A university control laboratory studies robots whose long links bend. It needs a research robot arm with flexible links. The arm must bend enough to measure, and must also cancel the resulting error at its tip. Sideways corrections must leave the load's heading unchanged. The bending of every long link must be readable near its root.

The arm stands in a dry room and may not be bolted to the floor. An existing rack holds the amplifiers, contactors, stop button and computer. It supplies 75 V and 24 V DC through three keyed sockets, for cable plugs with 17, 15 and 13 mm noses.

A small instrument workshop builds it. Its lathe takes work up to 550 mm long, and its mill cannot take a plate a metre long. No special tooling will be paid for.

| Need | Target or limit |
|---|---|
| Number | 1 a year |
| Load at the tip | 0.5 kg |
| Reach from the upright axis | at least 1.15 m |
| Sweep about the upright axis | at least 240° |
| Tip speed in the sweep, stretched out | at least 1.8 m/s |
| Extra sag from the load, stretched level | 3 to 8 mm |
| Lowest natural frequency, loaded | at most 6 Hz |
| Fast correction at the tip, from mid-travel | 25 mm up, down and to each side, at 0.25 m/s |
| Tip travel per count of a main joint's sensor | at most 0.05 mm |
| Floor space, without leads | 1.25 x 1.0 m |
| Mass | at most 200 kg |
| Emergency stop | no single fault may defeat it (ISO 13849-1, category 3) |
| Power off | every joint stays where it is |
| Parts and workshop hours | at most €40,000 |

**Design reasoning**

## What the bending asks for

The sag band sets the links. With the arm level and stretched, 0.5 kg weighs 4.9 N at 1.3 m. The links should give 3 to 8 mm under that, yet survive the joints' full torque. The arm's own weight and the load together ask about 54 N m of the shoulder and 13 N m of the elbow. Both are estimates, to be checked by weighing the links.

A loaded arm that sags about 21 mm in all (also an estimate) swings at roughly √(9.81/0.021)/2π = 3.4 Hz. With some margin, a 10 mm vibration at 4 Hz moves at 2π × 4 × 0.010 = 0.25 m/s, which is the correction speed asked for.

## Choosing the layout

| Question | Option | Result |
|---|---|---|
| Long links | **steel rods, 18 and 12 mm** | 2.0 + 2.3 = 4.3 mm under the load |
| | both 18 mm | 2.4 mm, too stiff |
| | both 12 mm | 12 mm, too soft |
| | aluminium tubes, 40 x 2 mm | 0.9 mm, too stiff |
| Tip correction | **small stiff wrist** | acts beyond the bending |
| | main joints alone | must push through the rods they are trying to calm |
| Elbow drive | **on the elbow** | heavier, but leaves the upper rod free |
| | belt from the turret | its tension loads the rod and disturbs the strain readings |
| Main reducers | **strain wave, 100:1** | no gear play to hide the bending |
| | planetary, 5' of play | 1300 × 0.00145 = 1.9 mm at the tip |
| Standing free | **15 mm steel floor plate** | holds 604 N m against tipping |
| | light frame on the same feet | 50 kg × 9.81 × 0.362 m = 178 N m plus its own little weight, too near the 190 N m peak |

Turret, shoulder and elbow place the tip. Both links are 600 mm between axes, and the wrist adds 100 mm. The forearm lies 70 mm to the side of the upper rod, on the elbow gear's output side.

## Rods that bend but do not stay bent

The free lengths are 415 mm on the upper rod and 482 mm on the forearm. If the shoulder gear's full 190 N m reached the upper rod, its stress would be 190,000/573 = 332 MPa. For the forearm, 82,000/170 = 482 MPa. Mild steel would take a set. 42CrMo4 tempered to 30 HRC yields at roughly 700 MPa. The turret could still bend the forearm for good: with the upper rod upright and the wrist blocked sideways, its 190 N m gives 190,000 × 572/600/170 = 1065 MPa. Before release its amplifier must be capped at 1 N m from the motor: at most 100 N m at the joint, or 561 MPa. With the wrist less than 600 mm from the upright axis, the controller must lower this cap in proportion to that distance, as the same torque then pushes harder.

Slit clamps hold the rods and cross pins clock them. Each rod carries three strain gauge bridges near its root. The test load alone gives the upper rod about 4.9 × 1.2/573 mm³ = 10 MPa there, or 50 microstrain.

## A wrist that shifts the load without turning it

Two parallel upright axes, 70 mm apart, turn by equal and opposite angles. The load then moves sideways and keeps its heading. A 25 mm shift takes asin(25/70) = 21°. A pitch axis across the forearm moves the load up and down. The load sits 97 mm ahead of it and up to 77 mm below, so 25 mm takes up to 17°.

The moving wrist and load weigh about 1.33 kg, with their centres within 124 mm of the pitch axis. That is at most 1.33 × 9.81 × 0.124 = 1.6 N m, against 4 N m rated. The swing needs at most 1.3 of its 2 N m. The tip carries the load 27 mm off its axis: 0.13 of 1.4 N m.

## Torque at the main joints

| Joint | Needed to hold | Motor through the gear, 70% efficient | Gear, rated / peak | Brake at the joint |
|---|---|---|---|---|
| Turret | none, level base | capped: 1.0 × 100 × 0.7 = 70 N m | 87 / 190 N m | 200 N m |
| Shoulder | 54 N m | 1.2 × 100 × 0.7 = 84 N m | 87 / 190 N m | 200 N m |
| Elbow | 13 N m | 0.55 × 100 × 0.7 = 39 N m | 40 / 82 N m | 60 N m |

At 90°/s the two large motors turn at 1500 rpm, within their 1600. The elbow's runs at 2000 rpm for 120°/s. It is a frameless motor built into the joint, because its weight hangs on the upper rod.

A 110 x 160 x 20 crossed roller bearing carries the turret. The shoulder gear has its own crossed roller bearing, and a small bearing steadies the hub's far side. That bearing's housing is tightened last, so it does not fight the gear's.

## Ends of travel

Each main joint has two limit switches that conduct while all is well. A magnet, a broken lead or a pulled plug stops the arm. Polyurethane buffers follow 8° beyond the working range.

## Making one arm without tooling

Cost rules out castings and moulds. The pedestal is welded from laser-cut plate and sawn angle. Turret and shoulder share one motor type, brake size and input shaft.

| Pieces | Material | Process |
|---|---|---|
| Floor plate | S235 | plasma cut, edges ground, drilled with a magnetic drill |
| Foot plates, pedestal base and top | S235 | laser cut; top machined after welding |
| Legs | S235 angle | sawn |
| Connector panel and cover | DC01 | laser cut, bent |
| Harness carrier | S235 | laser cut, bent |
| Clamp rings, bearing retainers, bearing cap | S235 | laser cut |
| Tip bar | S355 | laser cut |
| Gear plate, input shafts, rotor shaft, stub axle | C45 | turned; milled where keyed or squared |
| Drum, turntable, adapters, bearing housing, elbow housing and cover, forearm hub | 6061-T6 | turned, drilled |
| Cheeks, guards, cradle, stop block, shoulder hub, elbow ring, forearm clamp, wrist pieces | 6061-T6 | milled |
| Turret dog | S235 | milled |
| Stop pin | stainless 303 | turned |
| Rods | 42CrMo4 | cut from ground bar, pin holes reamed |
| Interface board | FR4 | two layers, soldered by hand |

Turned housings get their bearing and motor seats in one chucking. Slots in milled plates have 6.5 mm corners for a 12 mm cutter. The forearm rod, 592 mm long, exceeds the lathe, so it is sawn and chamfered on the grinder.

Gears, motors, brakes, encoders, wrist actuators, bearings, seals and the safety relay are bought.

## Leads across moving joints

A sweep of 270° needs no slip ring. The harness lies on the floor plate in a loop of over a metre, of which the turret takes up 0.8 m. It crosses shoulder and elbow near their axes. In-line connectors let a motor or actuator be changed without opening the harness. Three plugs of different sizes at the pedestal cannot be swapped.

## Building and servicing it

1. Weld the pedestal, machine its top, and fit the turret with its drive.
2. Level the floor plate and bolt the pedestal to it.
3. Fit the motor cheek, buffer cradle and shoulder drive.
4. Build the upper link and elbow on the bench. Spring pins are pressed there, so no bearing takes the force.
5. Fit the link, then the support cheek, its bearing housing and the guards.
6. Clamp on the forearm, fit the wrist, strap on the harness and set the switches.

Three buttons release the main joints' brakes singly without drive power. Shoulder and elbow then sink, so someone must hold the link first. As a grip can slip, the design may not be released until each of these two buttons also switches braking resistors across its motor, only while drive power is off, so that the link sinks slowly; their size has to be worked out and the sinking speed tested. The model still lacks these resistors and their switching, as well as the wrist brakes, the paired main brakes and the key switch required below, with the weight, length and wires they add.

## Check against the brief

| Target | Verdict |
|---|---|
| One a year | met: no special tooling |
| 0.5 kg load | met by the torques above |
| Reach, at least 1.15 m | met: 1.30 m |
| Sweep, at least 240° | met: 270° |
| Tip speed, at least 1.8 m/s | met: 1.3 × 1.57 = 2.0 m/s |
| Extra sag, 3 to 8 mm | met: 4.3 mm from the rods; gears and clamps add a little |
| Natural frequency | to be tested; about 3.4 Hz expected |
| Correction | met at rated speeds from mid-travel: over 25 mm each way; slowest at 25 mm down, 4.19 × 0.070 = 0.29 m/s against 0.25. The torque to reach that speed must still be worked out, with the actuators' rotor inertias |
| Heading kept in sideways corrections | met: the two upright axes turn equally and oppositely |
| Bending readable near the roots | met: three bridges at each rod's root |
| Standing unbolted | met against tipping: 604 N m against a 190 N m peak. The turret's brake, at up to 200 N m, could turn the stand if friction is below 200/(170 × 9.81 × 0.603) = 0.20: to be tried on the laboratory's floor, with rubber pads added if the feet slip |
| Tip travel per count, at most 0.05 mm | met: 8168 mm/409,600 = 0.02 mm |
| Floor space, 1.25 x 1.0 m | met: 1.10 x 0.86 m |
| Mass, at most 200 kg | met by estimate: 170 kg |
| Rack supply and plugs | met: 75 V and 24 V; 17, 15 and 13 mm noses |
| Emergency stop | missed: two channels and two contactors in series cut the drives, but only one brake then stops each main joint, and a stuck release button keeps it lifted. Before the design is released, each main joint must have two spring-applied brakes of half the torque: 100 N m each against the shoulder's 54, 30 N m each against the elbow's 13. One alone then still holds the joint, and both together load the gears no more than now. A key switch, off while the arm runs, must feed the release buttons. The weight, length and wires these add must be carried through, and the stop tested with the rack, also on one brake |
| Power off | missed at the wrist, which has no brakes; main joints are held. All three wrist actuators must have spring-applied brakes before the design is released; the weight, length and wires these add must be carried through every joint's torque, the wrist's clearances and its cable, which has no spare cores |
| Cost | not costed; served by the welded pedestal, stock materials, shared drive parts and no slip ring. Parts and hours must be priced against the €40,000 before release |

Weak spots, the last two open until settled before release:
- Up and down corrections tilt the load until the main joints catch up.
- The swing's lower limit rises from −90° to −25° as the wrist pitches up, to keep the link off its bracket.
- The wrist actuators' sizes must be checked against their maker's drawings before bracket and link are cut.
- How the shoulder's two bearings share side loads is still to be tested.

design.py (build123d, millimetres) builds the pieces and their assembly, and ends with product, the parts list, where each made piece names the folder of its shop programs. Its other words: bodies: what moves as one, the first standing still; joins: how the copies of a body hold; joints: a tree, each at 0 in the pose drawn; flexible: thin and springy; couples: gears, screws, belts and cables; cables: drawn only; order: each copy with the way it comes from, and how far; show: about six seconds of the product at work; yearly: how many are made in a year; spec: the ratings, loads, sizes and flows of such a product; drives: what moves each axis; tools: tool points with their payload; unit: two parts of one bought reducer or screw. Part 1 of 4:

FILE: design.py
"""Flexible-link research arm: turret, shoulder and elbow on two thin steel rods, and a small three-axis wrist."""

import functools
import math
from types import SimpleNamespace

from build123d import *


# ---------------------------------------------------------------- sizes

SHOULDER_Z, UPPER_LENGTH, FORE_LENGTH = 485, 600, 600
FORE_OFFSET, PITCH_DROP, SWING_OFFSET, SWING_LENGTH = 70, 9, 18, 70
SHOULDER_POSE, ELBOW_POSE, PITCH_POSE, TIP_POSE = 45, -53, 2, 38
TURRET_RANGE, SHOULDER_RANGE, ELBOW_RANGE, WRIST_RANGE = 135, 155, 130, 90  # each way; the shoulder from level
RUN_OUT, WRIST_RUN_OUT = 8, 5  # degrees from the end of a range to a main joint's buffer and to a wrist axis's stop

# Fits and threads
PLAY, SLIP, PRESS, SNUG = 0.04, 0.02, 0.04, 0.01  # pilots, sliding pins and shafts, press fits, bearing seats and the turret gear's pilots
LEAD, SQUEEZE, DOWEL_PLAY = 0.5, 0.2, 0.3  # lead-in chamfers, gaps that screws draw on, holes of pins that only clock
PITCHES = {2.5: 0.45, 3: 0.5, 4: 0.7, 5: 0.8, 6: 1, 8: 1.25, 10: 1.5, 16: 2}
TAP_DRILLS = {2.5: 2.05, 3: 2.5, 4: 3.3, 5: 4.2, 6: 5, 8: 6.8, 10: 8.5, 16: 14}
CLEAR = {2.5: 2.9, 3: 3.4, 4: 4.5, 5: 5.5, 6: 6.6, 8: 9, 10: 11, 16: 18}
SEATS = {2.5: 5, 3: 6, 4: 8, 5: 9.5, 6: 11, 8: 14}
HEADS = {2.5: (4.5, 2), 3: (5.5, 2.5), 4: (7, 3), 5: (8.5, 4), 6: (10, 5), 8: (13, 6), 10: (16, 8)}  # ISO 4762: head, key
SLOTTED = {3: (0.6, 0.3), 4: (0.8, 0.4), 5: (1, 0.5)}  # spring pins, ISO 8752: wall, and the slot as fitted
CORD, GROOVE_DEPTH = 1.5, 1.2  # O-rings
CUTTER_R = 6.5  # inside corners that a 12 mm cutter leaves


def circle(d, count, start=0):
    """Points evenly spaced on a pitch circle."""
    return [polar(d / 2, start + 360 * k / count) for k in range(count)]


def polar(r, angle):
    return r * math.cos(math.radians(angle)), r * math.sin(math.radians(angle))


def corners(x, y):
    return [(x, y), (-x, y), (-x, -y), (x, -y)]


def arcsin(side, radius):
    return math.degrees(math.asin(side / radius))


# Floor plate and feet
PLATE_L, PLATE_W, PLATE_T, PLATE_Z, PLATE_R = 1100, 860, 15, 55, 10
PLATE_EDGE, CUT_EDGE = 1, 0.5  # chamfers for hands, leads and paint: on the floor plate's torch-cut edges, and on the laser-cut plates
FOOT_PLATE, FOOT_PLATE_T, FOOT_X, FOOT_Y, STUD_SHIFT = 160, 10, 462, 342, 20
FOOT_SCREWS = corners(70, 70)
FOOT_D, FOOT_STUD, NUT_H = 60, 16, 14.8

# Pedestal
BASE_W, BASE_T, BASE_HOLE, BASE_PITCH, EDGE_R = 330, 10, 150, 150, 4
BASE_SCREWS = corners(BASE_PITCH, BASE_PITCH) + circle(2 * BASE_PITCH, 4)
BASE_DOWELS = [(-75, BASE_PITCH), (75, -BASE_PITCH)]
LEG_W, LEG_T, LEG_H, LEG_AT = 65, 6, 213, 130
TOP_W, TOP_T, TOP_EDGE = 280, 12, 1.5  # the edge is chamfered for the leads that sweep over it
DRUM_RECESS, RECESS_D = 2, 241  # the flat seat of drum and gear plate
EYE_BOLTS = corners(105, 105)  # they lift pedestal and arm alone, 50 kg; the floor plate goes apart, on M10 eyes in the pedestal's screw holes
BASE_Z = PLATE_Z + PLATE_T
LEG_Z = BASE_Z + BASE_T
TOP_Z = LEG_Z + LEG_H
SEAT_T = TOP_T - DRUM_RECESS
DRUM_Z = TOP_Z + SEAT_T
HARNESS_D, LEADS_D, CLIP_W, CLIP_T, CLIP_REACH, BASE_CLIPS = 18, 13, 12, 1.6, 16, [(46, 152), (-46, 152)]  # cable clips

# Connector panel, board and the box behind them
PANEL_X, PANEL_W, PANEL_H, PANEL_FOOT, PANEL_T, PANEL_R = -128, 124, 170, 38, 2, 2
BEND_W = PANEL_R + PANEL_T
PANEL_FOOT_W, WING_Z = PANEL_W - 2 * BEND_W - 2, 6  # the foot stops short of the wing's bend
PANEL_SCREWS, PANEL_RELIEF = [(28, -40), (28, 40)], 18  # its foot looks outward and clears a pedestal screw
RELIEF_X = BASE_PITCH + PANEL_X + PANEL_T
SHELLS, SHELL_PLAY, SOCKET_Z, SOCKET_YS, PLUG_L = (28, 25, 22), 0.4, 32, (-40, 0, 40), 68  # power, arm and sensors: no plug fits another's socket
RACK_NOSES = (17, 15, 13)
EARTH_STUD, LUG_T, LUG_L = (-20, 12), 0.8, 12
BOARD_L, BOARD_W, BOARD_T, BOARD_Z, SPACER_L = 100, 80, 1.6, 97, 10
BOARD_HOLES, BOARD_HOLE_D = corners(45, 35), 3.2
BOARD_PLUGS = {"brakes": (-28, -33), "turret": (-3, -33), "shoulder": (25, -33), "elbow": (25, -13), "signals": (25, 7), "supply": (-43, -8),
               "stop": (-30, 34), "safety relay": (-8, 34), "buttons": (15, 34)}
PILLAR_L, PILLARS = 60, [(20, 12), (-50, 156)]  # they hold the cover and earth it
COVER_GAP, COVER_PLAY, COVER_FROM = 0.4, 0.8, 1  # at its own corners; to the panel, whose bend it clears; over the base
BOX_D = PILLAR_L + 2 * PANEL_T
BUTTON_D, BUTTON_PITCH, BUTTON_Z, BUTTON_BACK = 12, 28, 152, 18  # brake release: turret, shoulder, elbow
RAIL_W, RAIL_H, RAIL_T, RAIL_BASE, RAIL_L, RAIL_Z, RAIL_HOLES = 35, 7.5, 1, 27, 34, 119, [(-8, 0), (8, 0)]  # top-hat rail, IEC 60715
RELAY_W, RELAY_H, RELAY_D, RELAY_FOOT, RELAY_BARB, RELAY_STEP = 22.5, 80, 99, 3, 0.7, (14, 10)  # the safety relay, and the steps that hold its terminals
ENTRY_W, ENTRY_H, ENTRY_T, ENTRY_Z, ENTRY_WINDOW, ENTRY_SCREWS = 98, 58, 17, 46, (65, 36), corners(41.5, 16)  # the cut-out of a size 10 industrial connector
ENTRY_LANES = {"turret motor": (-25, -10, 7), "shoulder motor": (-16, -10, 7), "elbow": (0, -10, 9), "wrist": (18, -10, 8),
               "turret encoder": (-25, 6, 5), "shoulder encoder": (-17, 6, 5), "turret brake": (-25, 14, 4), "shoulder brake": (-17, 14, 4),
               "forearm gauges": (17, 6, 3), "upper gauges": (25, 6, 3),
               **{f"{joint} switch {k}": (x + 5 * (k - 1), 14, 2.5) for joint, x in (("turret", 0), ("shoulder", 21)) for k in range(3)}}

# Strain wave gears, 100:1; z = 0 is the face toward the motor
GEAR_RATIO, GEAR_FLANGE_T, GEAR_SPIGOT_H, GEAR_HUB_END, GEAR_SEAL_T = 100, 10, 3, -12, 5
GEAR_25 = SimpleNamespace(flange=107, pilot=86, spigot=67, screws=circle(96, 8, 22.5), reach=46, cup=63, output=64, seal=76, race=12, centre=20,
                          output_screws=circle(42, 8, 32.5), output_m=8, output_depth=12, bore=14, key=5, hub=22, hub_top=12, motor_ring=72, output_ring=56)
GEAR_20 = SimpleNamespace(flange=93, pilot=72, spigot=None, screws=circle(82, 8, 22.5), reach=38, cup=50, output=52, seal=62, race=9, centre=14,
                          output_screws=circle(32, 8, 22.5), output_m=6, output_depth=9, bore=12, key=4, hub=18, hub_top=4, motor_ring=62, output_ring=42)
SPLINE_D, SPLINE_SCREWS, SET_RING = 85, circle(75, 12), 82  # the turret's component set, size 25
CUP_L, CUP_BOSS, CUP_BOSS_T, CUP_PILOT, CUP_SCREWS = 34, 40, 3, 20, circle(30, 8)
CUP_DOWELS, CUP_DOWEL_IN = circle(34, 4, 22.5), 7
# The pilot alone centres the flexspline. Its dowels are slotted spring pins, ISO 8752, 3.3 to 3.5 across when free, for holes of H12: they give by the 0.05
# that the two hole patterns may differ, and leave no play. Four bear 215 N m in shear, besides the screws' friction.
CUP_PIN = 3
CUP_PIN_L = CUP_DOWEL_IN + CUP_BOSS_T
KEY_L, KEY_Z, END_WASHER, END_WASHER_T = 10, -5.5, 18, 1.5
INPUT_THREAD, ROTOR_THREAD, SQUARE_PLAY = 12, 10, 0.1

# Turret
DRUM_D, DRUM_H, DRUM_ROOM, DRUM_SEAT_Z, DRUM_SEAL = 240, 77, 196, 47, 140
DRUM_SCREWS, DRUM_SINK, DRUM_DOWEL = circle(216, 4, -15) + circle(216, 4, 15), 16, (108, 0)
RACE_BORE, RACE_D, RACE_H, RACE_SHOULDER, SEAL_T = 110, 160, 20, 120, 8
RING_T, OUTER_RING, INNER_RING, RING_SINK = 10, (143, 194), (76, RACE_SHOULDER), 8
OUTER_SCREWS, INNER_SCREWS = circle(178, 12, 15), circle(96, 12, 15)
TABLE_D, TABLE_T, TABLE_GAP, TABLE_BOSS = 200, 10, 2, 44
RACE_Z = DRUM_Z + DRUM_SEAT_Z
TABLE_Z = DRUM_Z + DRUM_H + TABLE_GAP + TABLE_T
GEAR_PLATE_T, GEAR_PLATE_WELL, GEAR_PLATE_BOSS, GEAR_PLATE_SCREWS = 8, 108, 126, circle(170, 8, 22.5)
RIM_PLAY = 0.03  # the gear plate's rim is turned to suit the finished drum
GUIDE_H, GUIDE_BORE, GUIDE_PLAY = 18, 184, 0.1  # a collar on the rim centres the drum within 0.05, 6 mm before the gear's teeth meet
DOG_W, DOG_T, DOG_FROM, DOG_NOSE, DOG_TO, DOG_BASE = 20, 10, 74, 101.5, 121, (62, 18)
DOG_SCREWS, DOG_DOWELS = [(-11, -83), (11, -83)], [(-24, -83), (24, -83)]
BLOCK_FROM, BLOCK_W, BLOCK_H, BLOCK_AT, BLOCK_SINK = 102, 24, 22, 111, 8.5
BLOCK_SCREWS = [polar(BLOCK_AT, 90 + side * 7) for side in (-1, 1)]
PAD_D, PAD_Z, STUD_L = 20, 12, 12  # polyurethane buffers, as long as wide, on M6 studs
CARRIER_ANGLE, CARRIER_W, CARRIER_T, CARRIER_H = -35, 20, 3, 20  # a cranked arm on the turntable bears the harness out over the stop block
CARRIER_FROM, CARRIER_RISE, CARRIER_TO, CARRIER_SCREWS, CARRIER_CLIPS = 60, 97, 150, [(68, 0), (83, 0)], [(114, 0), (142, 0)]
CARRIER_SHELF = CLIP_REACH + CLIP_W / 2

# Hall switches (home and two limits at each main joint) and their magnets
# Each conducts while no magnet is near, so a broken lead or a pulled plug reads as a limit. A limit switch stands so many degrees past the range's end that it
# trips 1 degree past it; relays and brake stop a joint from full speed in 7 to 10 more, so at most 5 J are left for its buffer.
# The first switch of each three is the home switch. At shoulder and elbow no magnet comes near a switch that it isn't meant to work.
# The turret's home magnet passes the limit switches: it is set the other pole down, and the home switch's barrel is turned over to answer to it.
SWITCH_D, SWITCH_L, MAGNET_D, MAGNET_T = 4, 12, 6, 3
TURRET_TRACK, TURRET_SWITCH_Z, TURRET_PAST = 94, 70, 5.5
TURRET_SWITCHES, TURRET_MAGNETS = (90, TURRET_RANGE + TURRET_PAST - 90, 270 - TURRET_RANGE - TURRET_PAST), circle(2 * TURRET_TRACK, 2, 90)
SHOULDER_TRACK, SHOULDER_MAGNETS, SHOULDER_PAST, SHOULDER_HOME = 28, (55, 280), 17, 35  # the first magnet works the upper limit, the second home and the lower limit
SHOULDER_SWITCHES = (SHOULDER_MAGNETS[1] + SHOULDER_HOME, SHOULDER_MAGNETS[0] + SHOULDER_RANGE + SHOULDER_PAST, SHOULDER_MAGNETS[1] - SHOULDER_PAST)
ELBOW_TRACK, ELBOW_SWITCH_Z, ELBOW_PAST, ELBOW_HOME = 50, 3.5, 10, 105  # one magnet, in the stop pin's end, works all three
ELBOW_SWITCHES = (180 - ELBOW_HOME, 180 - ELBOW_RANGE - ELBOW_PAST, 180 + ELBOW_RANGE + ELBOW_PAST)

# Turret and shoulder drives; z = 0 is the gear's face
ADAPTER_D, ADAPTER_L, ADAPTER_ROOM, ADAPTER_FLOOR, ADAPTER_SINK = 108, 60, 78, 22, 25
INPUT_BEARING, INPUT_LIP, INPUT_SEAL = (17, 35, 10), 31, (GEAR_25.hub, 35, 5)  # 6003; the lip seal runs on the wave generator's hub
KEY_ANGLE, PORT_D, PORT_Z, BRAKE_LEAD_ANGLE, BRAKE_LEAD_Z = 225, 6, 51, 315, 40
LEAD_SLOT = 5  # from the adapter's mouth to the bush's hole: the brake goes in with its lead straight and its plug on
RETAINER_D, RETAINER_T, BRAKE_SCREWS = 70, 2, circle(58, 3, 15)
BRAKE_D, BRAKE_L, BRAKE_SQUARE = 70, 22, 19
INPUT_D, INPUT_END, SQUARE_END, MOTOR_SHAFT, SOCKET_DEPTH = 24, 56, 34, 12, 18
MOTOR_KEY_Z, KEYWAY_DEPTH, KEYWAY_TO = 49, 14, 7.7
MOTOR_D, MOTOR_L, MOTOR_FLANGE_T, MOTOR_SCREWS = 86, 80, 8, circle(96, 4)
OUTLET_D, OUTLET_END, ENCODER_LEAD, MOTOR_BAND_Z, MOTOR_BAND_L = 11, 26, (-22, 90), 36, 5  # the encoder's gland: angle, z
MOTOR_LANES = {name: (*polar((MOTOR_D + d) / 2 - SQUEEZE, angle), d) for name, angle, d in (("motor", -34, 7), ("encoder", ENCODER_LEAD[0], 5), ("brake", BRAKE_LEAD_ANGLE, 4))}
ENCODER_D, ENCODER_L = 74, 22

# Tower
TOWER_W, TOWER_D, TOWER_H, GUARD_T, CHEEK_T = 104, 144, 176, 12, 25
SLOT_W, SLOT_Z, WINDOW_H, WINDOW_Z = 44, 75, 22, 21
FRONT_SLOT_Z, GUARD_SCREW_ZS, SINK_6, PRONG_R = 45, (33, 158), 6.5, 0.5
CHEEK_FOOT, CHEEK_FOOT_T, CHEEK_DOWELS = 15, 12, [(-36, -30), (-36, 30)]  # the foot on its inner side
CHEEK_FEET = [(CHEEK_T + CHEEK_FOOT / 2 - TOWER_W / 2, y) for y in (-48, -32, 32, 48)]
BUFFER_D, FRONT_ARM, REAR_ARM = 25, 52, 48  # the shoulder's buffers, as long as wide, and their lever arms
CRADLE_W, CRADLE_X, CRADLE_BACK, CRADLE_END, CRADLE_FOOT_T, CRADLE_SCREWS = 26, 2, 21, 58, 10, (35, 51)
SUPPORT_X, SUPPORT_T, SUPPORT_R, SUPPORT_FOOT, SUPPORT_FOOT_T = 22, 12, 25, 56, 10
SUPPORT_SCREWS, FLOAT = [(68, -16), (68, 16)], 0.5
CARTRIDGE_D, CARTRIDGE_L, CARTRIDGE_FLANGE, CARTRIDGE_T, CARTRIDGE_SCREWS = 29, 8, 44, 3, circle(37, 3, 90)  # the support bearing's housing
SUPPORT_BORE = CARTRIDGE_D + 1  # the housing can shift 0.2 each way on its screws, twice what the two cheeks' heights and the pilots add up to
SMALL_BEARING, SMALL_LIP, SMALL_SHOULDER = (15, 24, 5), 21.5, 17.5  # 6802
CAP_D, CAP_T, CAP_SCREWS = 39, 2, circle(32, 3, 90)
AXIS_H = SHOULDER_Z - TABLE_Z
CHEEK_L = TOWER_D - 2 * GUARD_T
SHOULDER_GEAR_Z = TOWER_W / 2 + GEAR_FLANGE_T

# Shoulder hub, upper rod and the slit lugs that clamp it
UPPER_D, LUG_THIN, LUG_THICK, LUG_SOCKET, LUG_R, UPPER_PIN = 18, 13, 24, 45, 8, 5
LUG_PIN, LUG_SCREWS, LUG_SCREW_Y = 28, (9, 24), 16  # back from the mouth; the ring's pin lies outside housing and hub
SLIT_W, SAW_D, SLIT_BACK = 1.6, 63, 22
SAW_Y = (UPPER_D + SAW_D) / 2 - 1
HUB_R, HUB_MOUTH, HUB_SINK, STUB_PILOT = 33, 90, 8, 4
HORN_R, HORN_W, HORN_ANGLE, RIB_T = 61, 20, 60, 8  # the horn meets the rear buffer; the rib stands higher than the harness beside it
HUB_T = 2 * (SHOULDER_GEAR_Z - GEAR_25.reach)

# Elbow; z runs toward the motor, from the upper rod's plane
RING_D, ELBOW_RING_T, RING_MOUTH = 126, 26, 95
STOP_R, STOP_PIN, STOP_SLOT, STOP_DEPTH, ELBOW_PAD = 53, 12, 13.5, 10, 16  # the stop pin runs in an arc slot, between two polyurethane pads
STOP_PIN_L, STOP_SPIGOT, STOP_SEAT, STOP_THREAD = 11, 8, 4, 8
ELBOW_PAD_ANGLE = ELBOW_RANGE + RUN_OUT + 2 * arcsin((STOP_PIN + ELBOW_PAD) / 4, STOP_R)
ELBOW_PADS = [polar(STOP_R, 180 + side * ELBOW_PAD_ANGLE) for side in (-1, 1)]
HOUSING_D, HOUSING_END, REGISTER_D, REGISTER_H, HOUSING_SINK = 120, 46, 115, 2, 6
STATOR_D, STATOR_Z, WINDING_ROOM, WINDING_D, WINDING_H = 69, 36, 67, 64, 2.5  # the end turns keep 1.5 from all metal
ROTOR_D, ROTOR_BORE, ROTOR_Z, ROTOR_L, ROTOR_SEAL = 42, 30, 36.5, 10, (GEAR_20.hub, 24, 3)
COVER_END, BOSS_D, BOSS_END, COVER_SCREWS = 52, 70, 61, circle(105, 6, 10)
REAR_BEARING, REAR_LIP, REAR_Z, REAR_SHOULDER = (12, 21, 5), 18.5, 53.5, 14.5  # 6801
SPRING_GAP = 0.7  # for the wave washer behind it
ELBOW_LEAD, BUSH_HOLE, BUSH_L, ELBOW_EARTH = polar(30.5, 0), 6, 12, polar(52.5, 40)
ELBOW_BRAKE_D, ELBOW_BRAKE_L, ELBOW_SQUARE, ELBOW_BRAKE_SCREWS = 54, 15, 9, circle(46, 3, 60)
ELBOW_ENCODER_D, ELBOW_ENCODER_L, ENCODER_SCREWS, ENCODER_SINK = 38, 16, circle(30, 2, 90), 4
ELBOW_SQUARE_END, ENCODER_SHAFT, SHAFT_END = 70, 6, 86
ELBOW_BRAKE_BORE, CENTRING_H = 15, 1.5  # spigots centre the brake in the cover and the encoder in the brake
SEAM_W, ARMATURE_Z, ENCODER_LID, CAP_RIM = 0.8, 6, 3, 4  # seams at the brake's armature and under the encoder's lid; the rim round the ends of the wrist's caps
ELBOW_GEAR_Z = ELBOW_RING_T / 2 + GEAR_FLANGE_T
FRONT_Z = ELBOW_GEAR_Z + GEAR_20.hub_top

# Forearm; z runs away from the elbow's motor
FORE_D, FORE_PIN, FLANGE_T, FORE_HUB_D, FORE_POCKET, FORE_GRIP = 12, 4, 7, 90, 44, 12
CLAMP_BACK, CLAMP_FRONT, CLAMP_W, CLAMP_T, CLAMP_SCREWS, CLAMP_SINK, PIN_IN = 38, 28, 44, 20, corners(21, 16), 5.5, 8
FORE_CLIP, FORE_CLIP_TURN, FORE_BUNDLE = (-8, -15), 70, 11  # a clip on the clamp holds the forearm's cables on the elbow's axis, inboard of the gauges
FORE_HUB_Z = GEAR_20.reach - ELBOW_GEAR_Z
CLAMP_Z = FORE_OFFSET - CLAMP_T / 2

# Wrist; x and y from the pitch axis
BRACKET_Z, BRACKET_T, BRACKET_R, BRACKET_BACK, BRACKET_FRONT, BRACKET_UNDER, BRACKET_OVER = 50, 8, 28, 90, 46, 26, 19
JAW_UNDER, JAW_SCREWS, KNOCK_OUT = 9, [(-82, -3), (-66, -3)], 5
PITCH_NOSE, PITCH_D, PITCH_MOTOR, PITCH_OUTPUT, PITCH_SCREWS = 42, 55, 43, 31, circle(49, 6, 45)  # its output bearing, the case round its 50 x 11 gear set, its flat motor
PITCH_FACE, PITCH_SHOULDER, PITCH_END, PITCH_CAP = 25, 37, 67, (30, 5)
PITCH_FIXINGS, PITCH_STOP_SCREWS = PITCH_SCREWS[:3] + PITCH_SCREWS[5:], PITCH_SCREWS[3:5]
KNUCKLE_R, KNUCKLE_T, NECK_W, NECK_TOP, KNUCKLE_SCREWS, KNUCKLE_SINK, KNUCKLE_PILOT = 19, 14, 20, 24, circle(25, 4, 45), 3.5, 8
LINK_TOP, LINK_T, LINK_BOSS_Z, LINK_W = 44, 7, 28, 36
WRIST_FLANGE_T, WRIST_GEAR_TOP, WRIST_MOTOR_TOP, WRIST_CAP_TOP = 3, 66, 81, 105
WRIST_SHAFT, WRIST_FLAT, WRIST_SHAFT_L = 8, 3.3, 15
TIP_TOP, TIP_STEP, TIP_R, TIP_FRONT, WING_Y, WING_T = 32, 24, 12, 24, 30, 12
SERVO_D, SERVO_FLANGE, SERVO_NOSE, SERVO_SCREWS = 33, 46, 30, circle(40, 4, 45)  # both upright actuators' case round a 30 x 22 gear set; nose and screws
SWING_SERVO, TIP_SERVO = SimpleNamespace(d=SERVO_D, seat=NECK_TOP), SimpleNamespace(d=28, seat=TIP_TOP)
SET_DOWN, PIN_DOWN, CROSS_PIN = 4.5, 11, 3  # under a shaft's shoulder: a set screw takes up the play, a cross pin carries torque and weight
WRIST_STOP = WRIST_RANGE + WRIST_RUN_OUT
PITCH_STOP_Z, HORN_FLANK = 19, 35  # a crescent under the pitch servo stops the knuckle's neck one way and the flank of its horn the other
SWING_PAD, SWING_PAD_AT, SWING_STUD = 10, (21, 31), (4, 6)  # the horn bears a polyurethane buffer on each face
HEEL_R, HEEL_BACK = 31, KNUCKLE_T / 2 + SWING_PAD  # a heel under the link's rear meets them squarely
FINGER_L, FINGER_W, TIP_PIN = 21.5, 6, 4  # a finger on the tip block's boss turns between two pins of the link
TIP_STOP_R = (SERVO_NOSE + SERVO_FLANGE) / 4
TIP_STOPS = [polar(TIP_STOP_R, side * (WRIST_STOP + arcsin((FINGER_W + TIP_PIN) / 2, TIP_STOP_R))) for side in (-1, 1)]
CASE_SCREW_D, CASE_SCREW_Z, CASE_SCREW_ANGLES, MARKER_X = 4, 61, (45, 135, 225, 315), -42  # round the swing servo's waist; under the bracket
BAR_W, BAR_T, BAR_FROM, BAR_TO, BAR_SCREWS, BAR_DOWEL, BAR_SPARES = 12, 6, -77, 68, (5, 19), 12, (-62, -50, 46, 60)

# Rods, gauges and harness: places along each rod from its joint; a lane is a cable's (y, z, diameter) beside the rod
UPPER_FROM, UPPER_TO = HUB_MOUTH - LUG_SOCKET, UPPER_LENGTH - RING_MOUTH + LUG_SOCKET
FORE_FROM, FORE_TO = -CLAMP_BACK, FORE_LENGTH - BRACKET_FRONT
GAUGE_L, GAUGE_T, UPPER_GAUGES, FORE_GAUGES = 9, 0.3, (95, 106, 117), (36, 47, 58)
UPPER_TABS, FORE_TABS = (156, 144, 132), (88, 101, 114)
BOOT_FROM, BOOT_TO, BOOT_D, BOOT_T = 30, 69, 17.2, 0.6  # the sleeve over the forearm's gauges
SLEEVE_L, SLEEVE_T, BAND_L, BAND_T = 12, 2, 8, 0.8
UPPER_SLEEVES, UPPER_BANDS, FORE_SLEEVES, FORE_BAND = (138, 460), (250, 322), (84, 358), 248
UPPER_LANES = {"elbow": (*polar(14.3, -18), 9), "wrist": (*polar(13.8, 21), 8), "forearm gauges": (*polar(11.3, 52), 3)}
GAUGE_LANES = {**UPPER_LANES, "upper gauges": (*polar(13.3, 86), 7)}
FORE_LANES = {"wrist": (*polar(10.8, -125), 8)}
FORE_GAUGE_LANES = {"wrist": (*polar(12.5, -135), 8), "forearm gauges": (*polar(10.3, 170), 7)}

# In-line connectors: diameter, mated length, the angle of the coding key from the main key, contacts
LINKS = {"Turret motor": (14, 40, 60, 3), "Shoulder motor": (14, 40, 120, 3), "Turret encoder": (10, 32, 60, 6), "Shoulder encoder": (10, 32, 120, 6),
         "Turret brake": (7, 24, 120, 2), "Shoulder brake": (7, 24, 160, 2),
         "Elbow motor": (10, 30, 160, 4), "Elbow brake": (7, 24, 60, 2), "Elbow encoder": (8, 32, 60, 9), "Elbow switch": (8, 24, 120, 5),
         "Pitch": (9, 26, 60, 8), "Swing": (9, 26, 120, 8), "Tip": (9, 26, 160, 8), "Gauge": (7, 24, 120, 8)}
LINK_NOSE = 6

# ---------------------------------------------------------------- frames

WORLD = Location()
TURRET_GEAR = Pos(0, 0, DRUM_Z) * Rot(180, 0, 0) * Rot(0, 0, 225)
TABLE = Pos(0, 0, TABLE_Z)
ARM = Plane((0, 0, SHOULDER_Z), x_dir=(0, -1, 0), z_dir=(-1, 0, 0)).location  # x forward, y up, z toward the shoulder's motor
SHOULDER_GEAR = ARM * Pos(0, 0, SHOULDER_GEAR_Z)
SUPPORT = ARM * Rot(0, 180, 0)  # z away from the shoulder's motor
UPPER = ARM * Rot(0, 0, SHOULDER_POSE)
ELBOW = UPPER * Pos(UPPER_LENGTH, 0, 0) * Rot(0, 180, 0)  # x toward the shoulder
ELBOW_GEAR = ELBOW * Pos(0, 0, ELBOW_GEAR_Z)
FORE = UPPER * Pos(UPPER_LENGTH, 0, 0) * Rot(0, 0, ELBOW_POSE)
FORE_ROD = FORE * Pos(0, 0, FORE_OFFSET)
WRIST = FORE * Pos(FORE_LENGTH, -PITCH_DROP, 0)
PITCH = WRIST * Rot(0, 0, PITCH_POSE)
SWING = PITCH * Pos(0, 0, SWING_OFFSET) * Rot(-90, 0, 0)  # z up the swing axis
TIP_AXIS = SWING * Pos(SWING_LENGTH, 0, 0)
TIP = TIP_AXIS * Rot(0, 0, TIP_POSE)
BAR = TIP * Plane((TIP_FRONT, 0, 0), x_dir=(0, 0, 1), z_dir=(1, 0, 0)).location
PANEL = Pos(PANEL_X + PANEL_T, 0, LEG_Z) * Rot(0, 0, 180)
PANEL_FACE = Pos(PANEL_X, 0, LEG_Z) * Plane.YZ.location  # z into the pedestal
BOARD = PANEL_FACE * Pos(0, BOARD_Z, PANEL_T + SPACER_L)
SOCKETS = [PANEL_FACE * Pos(y, SOCKET_Z, 0) for y in SOCKET_YS]
EARTH = PANEL_FACE * Pos(*EARTH_STUD)
BUTTONS = [PANEL_FACE * Pos(k * BUTTON_PITCH, BUTTON_Z, 0) for k in (-1, 0, 1)]
PANEL_COVER = PANEL_FACE * Pos(0, 0, BOX_D) * Rot(0, 180, 0)  # z toward the panel
ENTRY = PANEL_FACE * Pos(0, ENTRY_Z, BOX_D)
RAIL_AT, RELAY_AT = PILLAR_L - 1 - RAIL_L / 2, (RAIL_L - RELAY_W) / 2
RAIL = Pos(PANEL_X + PANEL_T + RAIL_AT, PANEL_W / 2 - PANEL_T, LEG_Z + RAIL_Z) * Rot(90, 0, 0)  # z away from the panel's wing
RELAY = RAIL * Pos(RELAY_AT, 0, 0)
CARRIER = TABLE * Rot(0, 0, CARRIER_ANGLE)
CLIPS = [Pos(*BASE_CLIPS[0], LEG_Z) * Rot(0, 0, 180), Pos(*BASE_CLIPS[1], LEG_Z), *(CARRIER * Pos(x, y, CARRIER_H) * Rot(0, 0, 90) for x, y in CARRIER_CLIPS),
         FORE_ROD * Pos(*FORE_CLIP, CLAMP_T / 2) * Rot(0, 0, FORE_CLIP_TURN)]
SWING_PADS = [PITCH * Pos(*SWING_PAD_AT, SWING_OFFSET) * Rot(turn, 0, 0) * Pos(0, 0, KNUCKLE_T / 2) for turn in (0, 180)]
RACK_PLUGS = [Pos(x, y, BASE_Z + 10) * Rot(0, 0, turn) * Rot(0, -90, 0) for x, y, turn in ((336, 76, 18), (306, 108, 12), (292, 146, 0))]
FEET = [Pos(x, y, 0) * Rot(0, 0, 90 * k) for k, (x, y) in enumerate(corners(FOOT_X, FOOT_Y))]
STUDS = [foot * Pos(STUD_SHIFT, STUD_SHIFT, 0) for foot in FEET]
HITS = [Rot(0, 0, 90 + side * (180 - TURRET_RANGE - RUN_OUT)) * Pos(BLOCK_AT, -side * DOG_W / 2, PAD_Z) * Rot(-side * 90, 0, 0) for side in (-1, 1)]  # where the dog meets its pads
PAD_SEATS = [hit * Pos(0, 0, -PAD_D) for hit in HITS]
CRADLE = ARM * Pos(0, 0, -CRADLE_X)
FRONT_SEAT = Rot(0, 0, -RUN_OUT) * Pos(FRONT_ARM, -LUG_THICK - BUFFER_D) * Rot(-90, 0, 0)
REAR_SEAT = Rot(0, 0, SHOULDER_RANGE + RUN_OUT + HORN_ANGLE) * Pos(REAR_ARM, HORN_W / 2 + BUFFER_D) * Rot(90, 0, 0)
DRIVES = [TURRET_GEAR, SHOULDER_GEAR]
ROTORS = [drive * Rot(0, 0, KEY_ANGLE) for drive in DRIVES]
MOTOR_KEYS = [rotor * Rot(0, 0, 90) for rotor in ROTORS]
MOTORS = [drive * Pos(0, 0, ADAPTER_L) * Rot(0, 0, turn) for drive, turn in zip(DRIVES, (-90, 0))]

# ---------------------------------------------------------------- features

FROM_BASE = (Align.CENTER, Align.CENTER, Align.MIN)
FROM_TOP = (Align.CENTER, Align.CENTER, Align.MAX)


def above(points, z):
    """Places on a face that looks up."""
    return [Pos(x, y, z) for x, y in points]


def below(points, z):
    """Places on a face that looks down."""
    return [Pos(x, y, z) * Rot(180, 0, 0) for x, y in points]


def facing(points, normal):
    """Places on a face that looks along normal."""
    return [Plane(point, z_dir=normal).location for point in points]


def radial(r, z, *angles):
    """Places on a round face, looking outward."""
    return [Rot(0, 0, angle) * Pos(r, 0, z) * Rot(0, 90, 0) for angle in angles]


def within(frames, places):
    return [frame * place for frame in (frames if isinstance(frames, list) else [frames]) for place in places]


def sunk(places, depth):
    return [place * Pos(0, 0, -depth) for place in places]


def half_section(*points):
    """The (r, z) outline of a round piece from its corners (diameter, z) or (diameter, z, chamfer)."""
    plain, outline = [Vector(p[0] / 2, p[1]) for p in points], []
    for k, point in enumerate(points):
        ends = (plain[k - 1], plain[(k + 1) % len(plain)]) if len(point) > 2 else ()
        outline += [plain[k] + (end - plain[k]).normalized() * point[2] for end in ends] or [plain[k]]
    return [(v.X, v.Y) for v in outline]


def turned(outline, mode=Mode.ADD):
    with BuildSketch(Plane.XZ) as sketch:
        with BuildLine():
            Polyline(*outline, close=True)
        make_face()
    revolve(sketch.sketch, Axis.Z, mode=mode)


def holes(places, d, depth):
    with Locations(*places):
        Cylinder(d / 2, depth, align=FROM_TOP, mode=Mode.SUBTRACT)


def screw_holes(places, m, depth, sink=0):
    """Clearance holes, counterbored by sink."""
    holes(places, CLEAR[m], depth)
    if sink:
        holes(places, SEATS[m], sink)


def tapped(places, m, depth):
    """Blind threads, drilled three pitches deeper."""
    holes(places, m, depth)
    holes(places, TAP_DRILLS[m], depth + 3 * PITCHES[m])


def pilot_drill(d):
    """The drill that goes ahead of a reamer."""
    return round(d, 1) - (0.2 if d < 13 else 0.5)


def reamed(places, d, depth, blind=False):
    """Reamed or bored holes with a lead-in; a blind one is drilled 1 deeper."""
    holes(places, d, depth)
    with Locations(*places):
        Cone(d / 2 - LEAD, d / 2 + LEAD, 2 * LEAD, align=FROM_TOP, mode=Mode.SUBTRACT)
    if blind:
        holes(places, pilot_drill(d), depth + 1)


def hexagon(z, across, height, mode=Mode.ADD):
    with BuildSketch(Plane.XY.offset(z)) as sketch:
        RegularPolygon(across / 2, 6, major_radius=False)
    extrude(sketch.sketch, height, mode=mode)


def square_drive(across, z0, z1):
    """Four flats on a shaft."""
    with BuildSketch(Plane.XY.offset(z0)) as sketch:
        Circle(across)
        Rectangle(across, across, mode=Mode.SUBTRACT)
    extrude(sketch.sketch, z1 - z0, mode=Mode.SUBTRACT)


def flat(x, z0, z1):
    """A flat on the +x side of a shaft."""
    with Locations((x, 0, z0)):
        Box(10, 20, z1 - z0, align=(Align.MIN, Align.CENTER, Align.MIN), mode=Mode.SUBTRACT)


def key_floor(gear):
    return gear.bore / 2 - 0.6 * gear.key


def keyseat(gear, z):
    """DIN 6885, on the +x side."""
    with BuildSketch(Plane.YZ.offset(key_floor(gear))) as sketch:
        with Locations((0, z)):
            SlotOverall(KEY_L, gear.key, rotation=90)
    extrude(sketch.sketch, gear.key, mode=Mode.SUBTRACT)


def cut_off(seats, size=200):
    """Takes away all that stands over each seat."""
    with Locations(*seats):
        Box(size, size, size, align=FROM_BASE, mode=Mode.SUBTRACT)


def gland(r, z, angle, d, length=5):
    """The boss where a lead leaves a bought unit."""
    with Locations(*radial(r - 2, z, angle)):
        Cylinder(d / 2, length + 2, align=FROM_BASE)


def ring_groove(bore, z, way):
    """An O-ring's groove in a face that looks along way."""
    floor = z - way * GROOVE_DEPTH
    turned(half_section((bore - 0.5, z), (bore - 0.5, floor), (bore + 3.5, floor), (bore + 3.5, z)), Mode.SUBTRACT)


def rod_clamp(mouth, thickness, side):
    """The socket in a lug along x that pins the upper rod, and the slit on one side that clamps it."""
    reamed(facing([(mouth, 0, 0)], (1, 0, 0)), UPPER_D + SLIP, LUG_SOCKET + SQUEEZE, blind=True)
    reamed(above([(mouth - LUG_PIN, 0)], thickness / 2), UPPER_PIN + SLIP, thickness)
    with BuildSketch() as slit:
        with Locations((mouth, side * SAW_Y)):
            SlotCenterToCenter(2 * SLIT_BACK, SAW_D)
    extrude(slit.sketch, SLIT_W / 2, both=True, mode=Mode.SUBTRACT)


def lug_screws(mouth, side):
    return [(mouth - back, side * LUG_SCREW_Y) for back in LUG_SCREWS]


HUB_PINCH, RING_PINCH = lug_screws(HUB_MOUTH, -1), lug_screws(RING_MOUTH, 1)


# ---------------------------------------------------------------- floor plate and pedestal


def make_floor_plate():
    with BuildPart() as part:
        with BuildSketch():
            RectangleRounded(PLATE_L, PLATE_W, PLATE_R)
        extrude(amount=PLATE_T)
        chamfer(part.edges().filter_by(Plane.XY), PLATE_EDGE)
        screw_holes(within(FEET, above(FOOT_SCREWS, PLATE_T)), 8, PLATE_T)
        screw_holes(within(STUDS, [Pos(0, 0, PLATE_T)]), FOOT_STUD, PLATE_T)
        holes(above(BASE_SCREWS, PLATE_T), 10, PLATE_T)  # M10
        reamed(above(BASE_DOWELS, PLATE_T), 8 - SLIP, PLATE_T)
    return part.part


def make_foot_plate():
    with BuildPart() as part:
        with BuildSketch():
            RectangleRounded(FOOT_PLATE, FOOT_PLATE, EDGE_R)
        extrude(amount=FOOT_PLATE_T)
        chamfer(part.edges().filter_by(Plane.XY), CUT_EDGE)
        holes(above(FOOT_SCREWS, FOOT_PLATE_T), 8, FOOT_PLATE_T)  # M8
        holes(above([(STUD_SHIFT, STUD_SHIFT)], FOOT_PLATE_T), FOOT_STUD, FOOT_PLATE_T)  # M16
    return part.part


def make_pedestal_base():
    with BuildPart() as part:
        with BuildSketch():
            RectangleRounded(BASE_W, BASE_W, EDGE_R)
            Circle(BASE_HOLE / 2, mode=Mode.SUBTRACT)  # the turret's drive goes in here
        extrude(amount=BASE_T)
        chamfer(part.edges().filter_by(Plane.XY), CUT_EDGE)
        screw_holes(above(BASE_SCREWS, BASE_T), 10, BASE_T)
        reamed(above(BASE_DOWELS[:1], BASE_T), 8 + SLIP, BASE_T)
        holes(above(BASE_DOWELS[1:], BASE_T), 8 + DOWEL_PLAY, BASE_T)
        holes(above(BASE_CLIPS, BASE_T), 6, BASE_T)  # M6
        holes(above([(PANEL_X + PANEL_T - x, y) for x, y in PANEL_SCREWS], BASE_T), 5, BASE_T)  # M5
    return part.part


def make_leg():
    with BuildPart() as part:
        with BuildSketch():
            Rectangle(LEG_W, LEG_T, align=Align.MIN)
            Rectangle(LEG_T, LEG_W, align=Align.MIN)
        extrude(amount=LEG_H)
    return part.part


def make_pedestal_top():
    with BuildPart() as part:
        with BuildSketch():
            RectangleRounded(TOP_W, TOP_W, EDGE_R)
        extrude(amount=TOP_T)
        chamfer(part.edges().group_by(Axis.Z)[-1], TOP_EDGE)
        reamed([Pos(0, 0, TOP_T)], RECESS_D, DRUM_RECESS)
        reamed([Pos(0, 0, SEAT_T)], GEAR_PLATE_BOSS + 0.1, SEAT_T)
        holes(above(GEAR_PLATE_SCREWS, SEAT_T), 6, SEAT_T)  # M6
        holes(above(DRUM_SCREWS, SEAT_T), 8, SEAT_T)  # M8
        holes(above(EYE_BOLTS, TOP_T), 6, TOP_T)  # M6
        reamed(above([DRUM_DOWEL], SEAT_T), 6 - SLIP, SEAT_T)
    return part.part


def bent_section(plane, corner, a, b):
    """Two legs of the panel's sheet, which reach a and b from their outer corner."""
    with BuildSketch(plane) as section:
        with BuildLine():
            ta, tb = math.copysign(PANEL_T, a), math.copysign(PANEL_T, b)
            Polyline(*((corner[0] + x, corner[1] + y) for x, y in ((0, 0), (a, 0), (a, tb), (ta, tb), (ta, b), (0, b))), close=True)
        make_face()
        fillet(section.vertices().sort_by_distance((corner[0] + ta, corner[1] + tb))[0], PANEL_R)
        fillet(section.vertices().sort_by_distance(corner)[0], BEND_W)
    return section.sketch


WING_HOLES = [(RAIL_AT + x, RAIL_Z + y) for x, y in RAIL_HOLES]
PANEL_HOLES = [*((y, SOCKET_Z, shell + SHELL_PLAY) for y, shell in zip(SOCKET_YS, SHELLS)), *((k * BUTTON_PITCH, BUTTON_Z, BUTTON_D + SHELL_PLAY) for k in (-1, 0, 1)),
               *((*place, CLEAR[4]) for place in (EARTH_STUD, *PILLARS)), *((x, BOARD_Z + y, CLEAR[3]) for x, y in BOARD_HOLES)]


def make_connector_panel():
    """Its foot looks outward; its wing looks inward, bears the safety relay's rail, and is one wall of the box."""
    with BuildPart() as part:
        extrude(bent_section(Plane.XZ, (0, 0), PANEL_FOOT, PANEL_H / 2), PANEL_FOOT_W / 2, both=True)
        extrude(bent_section(Plane.XY.offset(WING_Z), (PANEL_T, -PANEL_W / 2), -BOX_D, PANEL_W), PANEL_H - WING_Z, dir=(0, 0, 1))
        screw_holes(above(PANEL_SCREWS, PANEL_T), 5, PANEL_T)
        holes([Pos(RELIEF_X, 0, PANEL_T)], PANEL_RELIEF, PANEL_T)
        for y, z, d in PANEL_HOLES:
            holes(facing([(PANEL_T, -y, z)], (1, 0, 0)), d, PANEL_T)
        holes(facing([(-x, -PANEL_W / 2, z) for x, z in WING_HOLES], (0, -1, 0)), 3, PANEL_T)  # M3
    return part.part


COVER_EDGE, COVER_SIDE, COVER_DEEP = PANEL_T + COVER_PLAY - PANEL_W / 2, PANEL_W / 2, BOX_D - PANEL_T - COVER_PLAY
COVER_LAP = BEND_W + 1  # from here on the flanges reach into the corners
COVER_PILLARS, COVER_TAPS = [(-x, y) for x, y in PILLARS], [(x, ENTRY_Z + y) for x, y in ENTRY_SCREWS]


def make_panel_cover():
    """Back, floor, top and the second side of the box; z = 0 is the back's outside."""
    low, high = COVER_FROM + BEND_W, PANEL_H - BEND_W
    with BuildPart() as part:
        extrude(bent_section(Plane.XZ.offset(-low), (COVER_SIDE, 0), COVER_EDGE - COVER_SIDE, COVER_DEEP), high - low, dir=(0, 1, 0))
        for y, way in ((COVER_FROM, 1), (PANEL_H, -1)):
            extrude(bent_section(Plane.YZ.offset(COVER_EDGE), (y, 0), way * COVER_LAP, COVER_DEEP), COVER_SIDE - BEND_W - COVER_EDGE, dir=(1, 0, 0))
            with Locations((COVER_SIDE, y + way * PANEL_T / 2, COVER_LAP)):
                Box(COVER_LAP, PANEL_T, COVER_DEEP - COVER_LAP, align=(Align.MAX, Align.CENTER, Align.MIN))
        with Locations((COVER_SIDE, (low + high) / 2, COVER_LAP)):
            Box(PANEL_T, high - low + 2 * (PANEL_R - COVER_GAP), COVER_DEEP - COVER_LAP, align=(Align.MAX, Align.CENTER, Align.MIN))
        with BuildSketch():
            with Locations((0, ENTRY_Z)):
                RectangleRounded(*ENTRY_WINDOW, PANEL_R)
        extrude(amount=PANEL_T, mode=Mode.SUBTRACT)
        screw_holes(above(COVER_PILLARS, PANEL_T), 4, PANEL_T)
        holes(above(COVER_TAPS, PANEL_T), 4, PANEL_T)  # M4
    return part.part


def make_interface_board():
    with BuildPart() as part:
        Box(BOARD_L, BOARD_W, BOARD_T, align=FROM_BASE)
        holes(above(BOARD_HOLES, BOARD_T), BOARD_HOLE_D, BOARD_T)
    return part.part


# ---------------------------------------------------------------- turret

GEAR_PLATE_SECTION = half_section(
    (GEAR_25.spigot, -SEAT_T, LEAD), (GEAR_PLATE_BOSS, -SEAT_T, LEAD), (GEAR_PLATE_BOSS, 0), (DRUM_ROOM - RIM_PLAY, 0, LEAD), (DRUM_ROOM - RIM_PLAY, GEAR_PLATE_T - 1),
    (DRUM_ROOM - GUIDE_PLAY, GEAR_PLATE_T - 1), (DRUM_ROOM - GUIDE_PLAY, GUIDE_H, 1), (GUIDE_BORE, GUIDE_H, LEAD), (GUIDE_BORE, GEAR_PLATE_T),
    (GEAR_PLATE_WELL, GEAR_PLATE_T, LEAD), (GEAR_PLATE_WELL, 0), (GEAR_25.spigot, 0, LEAD))


def make_gear_plate():
    """Its rim centres the drum, its bore the circular spline and the drive; its well holds the gear's grease."""
    with BuildPart() as part:
        turned(GEAR_PLATE_SECTION)
        screw_holes(above(GEAR_PLATE_SCREWS, GEAR_PLATE_T), 6, GEAR_PLATE_T)
        holes(above(SPLINE_SCREWS, 0), 4, SEAT_T)  # M4
        holes(above(GEAR_25.screws, 0), 5, SEAT_T)  # M5
    return part.part


DRUM_SECTION = half_section(
    (DRUM_ROOM, 0, 1), (DRUM_D, 0, LEAD), (DRUM_D, DRUM_H, 1.5), (DRUM_SEAL, DRUM_H, 1), (DRUM_SEAL, DRUM_SEAT_Z + RACE_H),
    (RACE_D - SNUG, DRUM_SEAT_Z + RACE_H), (RACE_D - SNUG, DRUM_SEAT_Z + SQUEEZE, LEAD), (DRUM_ROOM, DRUM_SEAT_Z + SQUEEZE))


def make_drum():
    with BuildPart() as part:
        turned(DRUM_SECTION)
        screw_holes(above(DRUM_SCREWS, DRUM_H), 8, DRUM_H, DRUM_SINK)
        screw_holes(above(OUTER_SCREWS, DRUM_H), 6, DRUM_H - DRUM_SEAT_Z, RING_SINK)
        tapped(above(BLOCK_SCREWS, DRUM_H), 8, 18)
        holes(below([DRUM_DOWEL], 0), 6 + DOWEL_PLAY, 12)
        holes(radial(DRUM_D / 2, TURRET_SWITCH_Z, *TURRET_SWITCHES), SWITCH_D + 0.1, DRUM_D / 2 - TURRET_TRACK)
    return part.part


def clamp_ring(sizes, screws, hole):
    with BuildPart() as part:
        Cylinder(sizes[1] / 2, RING_T, align=FROM_BASE)
        holes(above([(0, 0)], RING_T), sizes[0], RING_T)
        holes(above(screws, RING_T), hole, RING_T)
    return part.part


def make_outer_clamp_ring():
    return clamp_ring(OUTER_RING, OUTER_SCREWS, 6)  # M6

def make_inner_clamp_ring():
    return clamp_ring(INNER_RING, INNER_SCREWS, CLEAR[6])


TABLE_SEAT, TABLE_FOOT = RACE_Z - TABLE_Z, DRUM_Z + CUP_L - TABLE_Z
TURNTABLE_SECTION = half_section(
    (0, TABLE_FOOT - 3), (CUP_PILOT - SNUG, TABLE_FOOT - 3, LEAD), (CUP_PILOT - SNUG, TABLE_FOOT), (TABLE_BOSS, TABLE_FOOT, LEAD),
    (TABLE_BOSS, TABLE_SEAT + SQUEEZE), (RACE_BORE + SNUG, TABLE_SEAT + SQUEEZE, 1), (RACE_BORE + SNUG, TABLE_SEAT + RACE_H), (RACE_SHOULDER, TABLE_SEAT + RACE_H, 1),
    (RACE_SHOULDER, -TABLE_T), (TABLE_D, -TABLE_T, LEAD), (TABLE_D, 0, 1), (0, 0))
CRADLE_FEET = [(CRADLE_X, y) for y in CRADLE_SCREWS]


def make_turntable():
    with BuildPart() as part:
        turned(TURNTABLE_SECTION)
        tapped(below(CUP_SCREWS, TABLE_FOOT), 6, 15)
        tapped(below(INNER_SCREWS, TABLE_SEAT + SQUEEZE), 6, 12)
        reamed(below(CUP_DOWELS, TABLE_FOOT), CUP_PIN, CUP_DOWEL_IN, blind=True)
        tapped(above(CHEEK_FEET + CRADLE_FEET, 0), 8, 17)
        holes(below(TURRET_MAGNETS, -TABLE_T), MAGNET_D + 0.1, MAGNET_T)
        holes(above(DOG_SCREWS + SUPPORT_SCREWS, 0), 6, TABLE_T)  # M6
        holes(within(Rot(0, 0, CARRIER_ANGLE), above(CARRIER_SCREWS, 0)), 6, TABLE_T)  # M6
        reamed(above(CHEEK_DOWELS, 0), 5 - SLIP, 8, blind=True)
        reamed(above(DOG_DOWELS, 0), 6 - SLIP, TABLE_T)
    return part.part


def make_dog():
    """Its nose hangs beside the turntable and meets a pad with its whole side."""
    with BuildPart() as part:
        with BuildSketch() as outline:
            with Locations((0, -DOG_FROM)):
                Rectangle(*DOG_BASE, align=(Align.CENTER, Align.MAX))
                Rectangle(DOG_W, DOG_TO - DOG_FROM, align=(Align.CENTER, Align.MAX))
            fillet([v for v in outline.vertices() if abs(v.X) > DOG_W], 3)
            fillet([v for v in outline.vertices() if abs(v.X) < DOG_W and v.Y > -DOG_NOSE], CUTTER_R)
        extrude(amount=DOG_T)
        with Locations((0, -DOG_NOSE, 0)):
            Box(DOG_W, DOG_TO - DOG_NOSE, TABLE_T, align=(Align.CENTER, Align.MAX, Align.MAX))
        screw_holes(above(DOG_SCREWS, DOG_T), 6, DOG_T)
        reamed(below(DOG_DOWELS[:1], 0), 6 + SLIP, DOG_T)
        holes(below(DOG_DOWELS[1:], 0), 6 + DOWEL_PLAY, DOG_T)
    return part.part


SHELF_FROM = CARRIER_RISE + 3 * CARRIER_T


def make_harness_carrier():
    """x runs outward from the turret's axis; the harness lies in two clips on its shelf."""
    low, high = (CARRIER_RISE + CARRIER_T, 0), (CARRIER_RISE, CARRIER_H)
    inner = [(CARRIER_RISE, CARRIER_T), (CARRIER_RISE + CARRIER_T, CARRIER_H - CARRIER_T)]
    with BuildPart() as part:
        with BuildSketch(Plane.XZ) as section:
            with BuildLine():
                Polyline((CARRIER_FROM, 0), low, inner[1], (CARRIER_TO, CARRIER_H - CARRIER_T), (CARRIER_TO, CARRIER_H), high, inner[0], (CARRIER_FROM, CARRIER_T), close=True)
            make_face()
            for bends, radius in ((inner, CARRIER_T), ((low, high), 2 * CARRIER_T)):
                fillet([section.vertices().sort_by_distance(corner)[0] for corner in bends], radius)
        extrude(amount=CARRIER_W / 2, both=True)
        with BuildSketch(Plane.XY.offset(CARRIER_H)) as shelf:
            with Locations((SHELF_FROM, 0)):
                Rectangle(CARRIER_TO - SHELF_FROM, CARRIER_SHELF, align=Align.MIN)
            fillet(shelf.vertices().group_by(Axis.Y)[-1], EDGE_R)
        extrude(amount=-CARRIER_T)
        screw_holes(above(CARRIER_SCREWS, CARRIER_T), 6, CARRIER_T)
        holes(above(CARRIER_CLIPS, CARRIER_H), 6, CARRIER_T)  # M6
    return part.part


def make_stop_block():
    """An arc on the drum's rim; each end stands square to the dog that strikes its pad."""
    with BuildPart() as part:
        with BuildSketch():
            SlotArc(CenterArc((0, 0), BLOCK_FROM + BLOCK_W / 2, 60, 60, mode=Mode.PRIVATE), BLOCK_W)
        extrude(amount=BLOCK_H)
        cut_off(PAD_SEATS)
        fillet(part.edges().filter_by(Axis.Z), 1)
        screw_holes(above(BLOCK_SCREWS, BLOCK_H), 8, BLOCK_H, BLOCK_SINK)
        tapped(PAD_SEATS, 6, STUD_L + 1)
    return part.part


# ---------------------------------------------------------------- turret and shoulder drives

INPUT_Z, INPUT_SEAL_Z = GEAR_25.hub_top, GEAR_SPIGOT_H + 2
ADAPTER_BODY = [(ADAPTER_D, ADAPTER_L, LEAD), (ADAPTER_ROOM, ADAPTER_L, LEAD), (ADAPTER_ROOM, ADAPTER_FLOOR), (INPUT_BEARING[1] - SNUG, ADAPTER_FLOOR, LEAD),
                (INPUT_BEARING[1] - SNUG, INPUT_Z), (INPUT_LIP, INPUT_Z), (INPUT_LIP, INPUT_SEAL_Z + INPUT_SEAL[2]), (INPUT_SEAL[1], INPUT_SEAL_Z + INPUT_SEAL[2]), (INPUT_SEAL[1], INPUT_SEAL_Z, LEAD)]
SHOULDER_ADAPTER_SECTION = half_section(*ADAPTER_BODY, (GEAR_25.spigot, INPUT_SEAL_Z), (GEAR_25.spigot, 0, LEAD), (ADAPTER_D, 0, LEAD))
TURRET_ADAPTER_SECTION = half_section(*ADAPTER_BODY, (GEAR_25.spigot - PLAY, INPUT_SEAL_Z, LEAD), (GEAR_25.spigot - PLAY, SEAT_T), (ADAPTER_D, SEAT_T, LEAD))


def adapter_body(section):
    turned(section)
    screw_holes(above(GEAR_25.screws, ADAPTER_L), 5, ADAPTER_L, ADAPTER_SINK)
    tapped(above(MOTOR_SCREWS, ADAPTER_L), 5, 10)
    tapped(above(BRAKE_SCREWS, ADAPTER_FLOOR), 4, 7.5)
    holes(radial(ADAPTER_D / 2, PORT_Z, KEY_ANGLE), PORT_D, 17)  # for the set screw's key
    holes(radial(ADAPTER_D / 2, BRAKE_LEAD_Z, BRAKE_LEAD_ANGLE), BUSH_HOLE, 17)
    with Locations(Rot(0, 0, BRAKE_LEAD_ANGLE) * Pos(0, 0, BRAKE_LEAD_Z)):
        Box(ADAPTER_D, LEAD_SLOT, ADAPTER_L, align=(Align.MIN, Align.CENTER, Align.MIN), mode=Mode.SUBTRACT)


def make_turret_adapter():
    with BuildPart() as part:
        adapter_body(TURRET_ADAPTER_SECTION)
        ring_groove(SET_RING, SEAT_T, -1)
    return part.part


def make_shoulder_adapter():
    with BuildPart() as part:
        adapter_body(SHOULDER_ADAPTER_SECTION)
    return part.part


INPUT_SECTION = half_section(
    (0, GEAR_HUB_END + 0.5), (GEAR_25.bore - SLIP, GEAR_HUB_END + 0.5, LEAD), (GEAR_25.bore - SLIP, INPUT_Z + SQUEEZE), (INPUT_BEARING[0] + SNUG, INPUT_Z + SQUEEZE, LEAD),
    (INPUT_BEARING[0] + SNUG, ADAPTER_FLOOR), (INPUT_D, ADAPTER_FLOOR, 1), (INPUT_D, INPUT_END, LEAD), (0, INPUT_END))


def make_input_shaft():
    with BuildPart() as part:
        turned(INPUT_SECTION)
        reamed([Pos(0, 0, INPUT_END)], MOTOR_SHAFT, SOCKET_DEPTH, blind=True)
        tapped(below([(0, 0)], GEAR_HUB_END + 0.5), 5, INPUT_THREAD)
        square_drive(BRAKE_SQUARE - SQUARE_PLAY, ADAPTER_FLOOR, SQUARE_END)
        keyseat(GEAR_25, KEY_Z)
        with BuildSketch(Plane.XY.offset(INPUT_END)):  # the keyway for the motor's key
            SlotCenterPoint((0, KEYWAY_TO / 2), (0, KEYWAY_TO), GEAR_20.key + SLIP)
        extrude(amount=-KEYWAY_DEPTH, mode=Mode.SUBTRACT)
        holes(radial(INPUT_D / 2, PORT_Z, 0), 4, INPUT_D / 2)  # M4
    return part.part


def make_bearing_retainer():
    with BuildPart() as part:
        Cylinder(RETAINER_D / 2, RETAINER_T, align=FROM_BASE)
        holes(above([(0, 0)], RETAINER_T), INPUT_LIP, RETAINER_T)
        screw_holes(above(BRAKE_SCREWS, RETAINER_T), 4, RETAINER_T)
    return part.part


# ---------------------------------------------------------------- tower

CHEEK_X = -(TOWER_W - CHEEK_T) / 2
CHEEK = ARM * Pos(0, 0, TOWER_W / 2)
GUARD_SCREWS = [(CHEEK_X, z) for z in GUARD_SCREW_ZS]
FRONT_GUARD = TABLE * Pos(0, GUARD_T - TOWER_D / 2, 0) * Rot(90, 0, 0)
REAR_GUARD = TABLE * Pos(0, TOWER_D / 2, 0) * Rot(90, 0, 0)


def make_motor_cheek():
    """z = 0 is the face that the gear sits on."""
    with BuildPart() as part:
        with BuildSketch():
            with Locations((0, TOWER_H / 2 - AXIS_H)):
                Rectangle(CHEEK_L, TOWER_H)
        extrude(amount=-CHEEK_T)
        with Locations((0, -AXIS_H, -CHEEK_T)):
            Box(CHEEK_L, CHEEK_FOOT_T, CHEEK_FOOT, align=(Align.CENTER, Align.MIN, Align.MAX))
        reamed([Pos()], GEAR_25.pilot, CHEEK_T)
        tapped(above(GEAR_25.screws, 0), 5, 13)
        for side in (-1, 1):
            tapped(facing([(side * CHEEK_L / 2, z - AXIS_H, -CHEEK_T / 2) for z in GUARD_SCREW_ZS], (side, 0, 0)), 6, 13)
        screw_holes(facing([(y, -AXIS_H, -x - TOWER_W / 2) for x, y in CHEEK_FEET], (0, -1, 0)), 8, CHEEK_FOOT_T)
        located, clocked = facing([(y, -AXIS_H, -x - TOWER_W / 2) for x, y in CHEEK_DOWELS], (0, -1, 0))
        reamed([located], 5 + SLIP, 10, blind=True)
        holes([clocked], 5 + DOWEL_PLAY, 10)
    return part.part
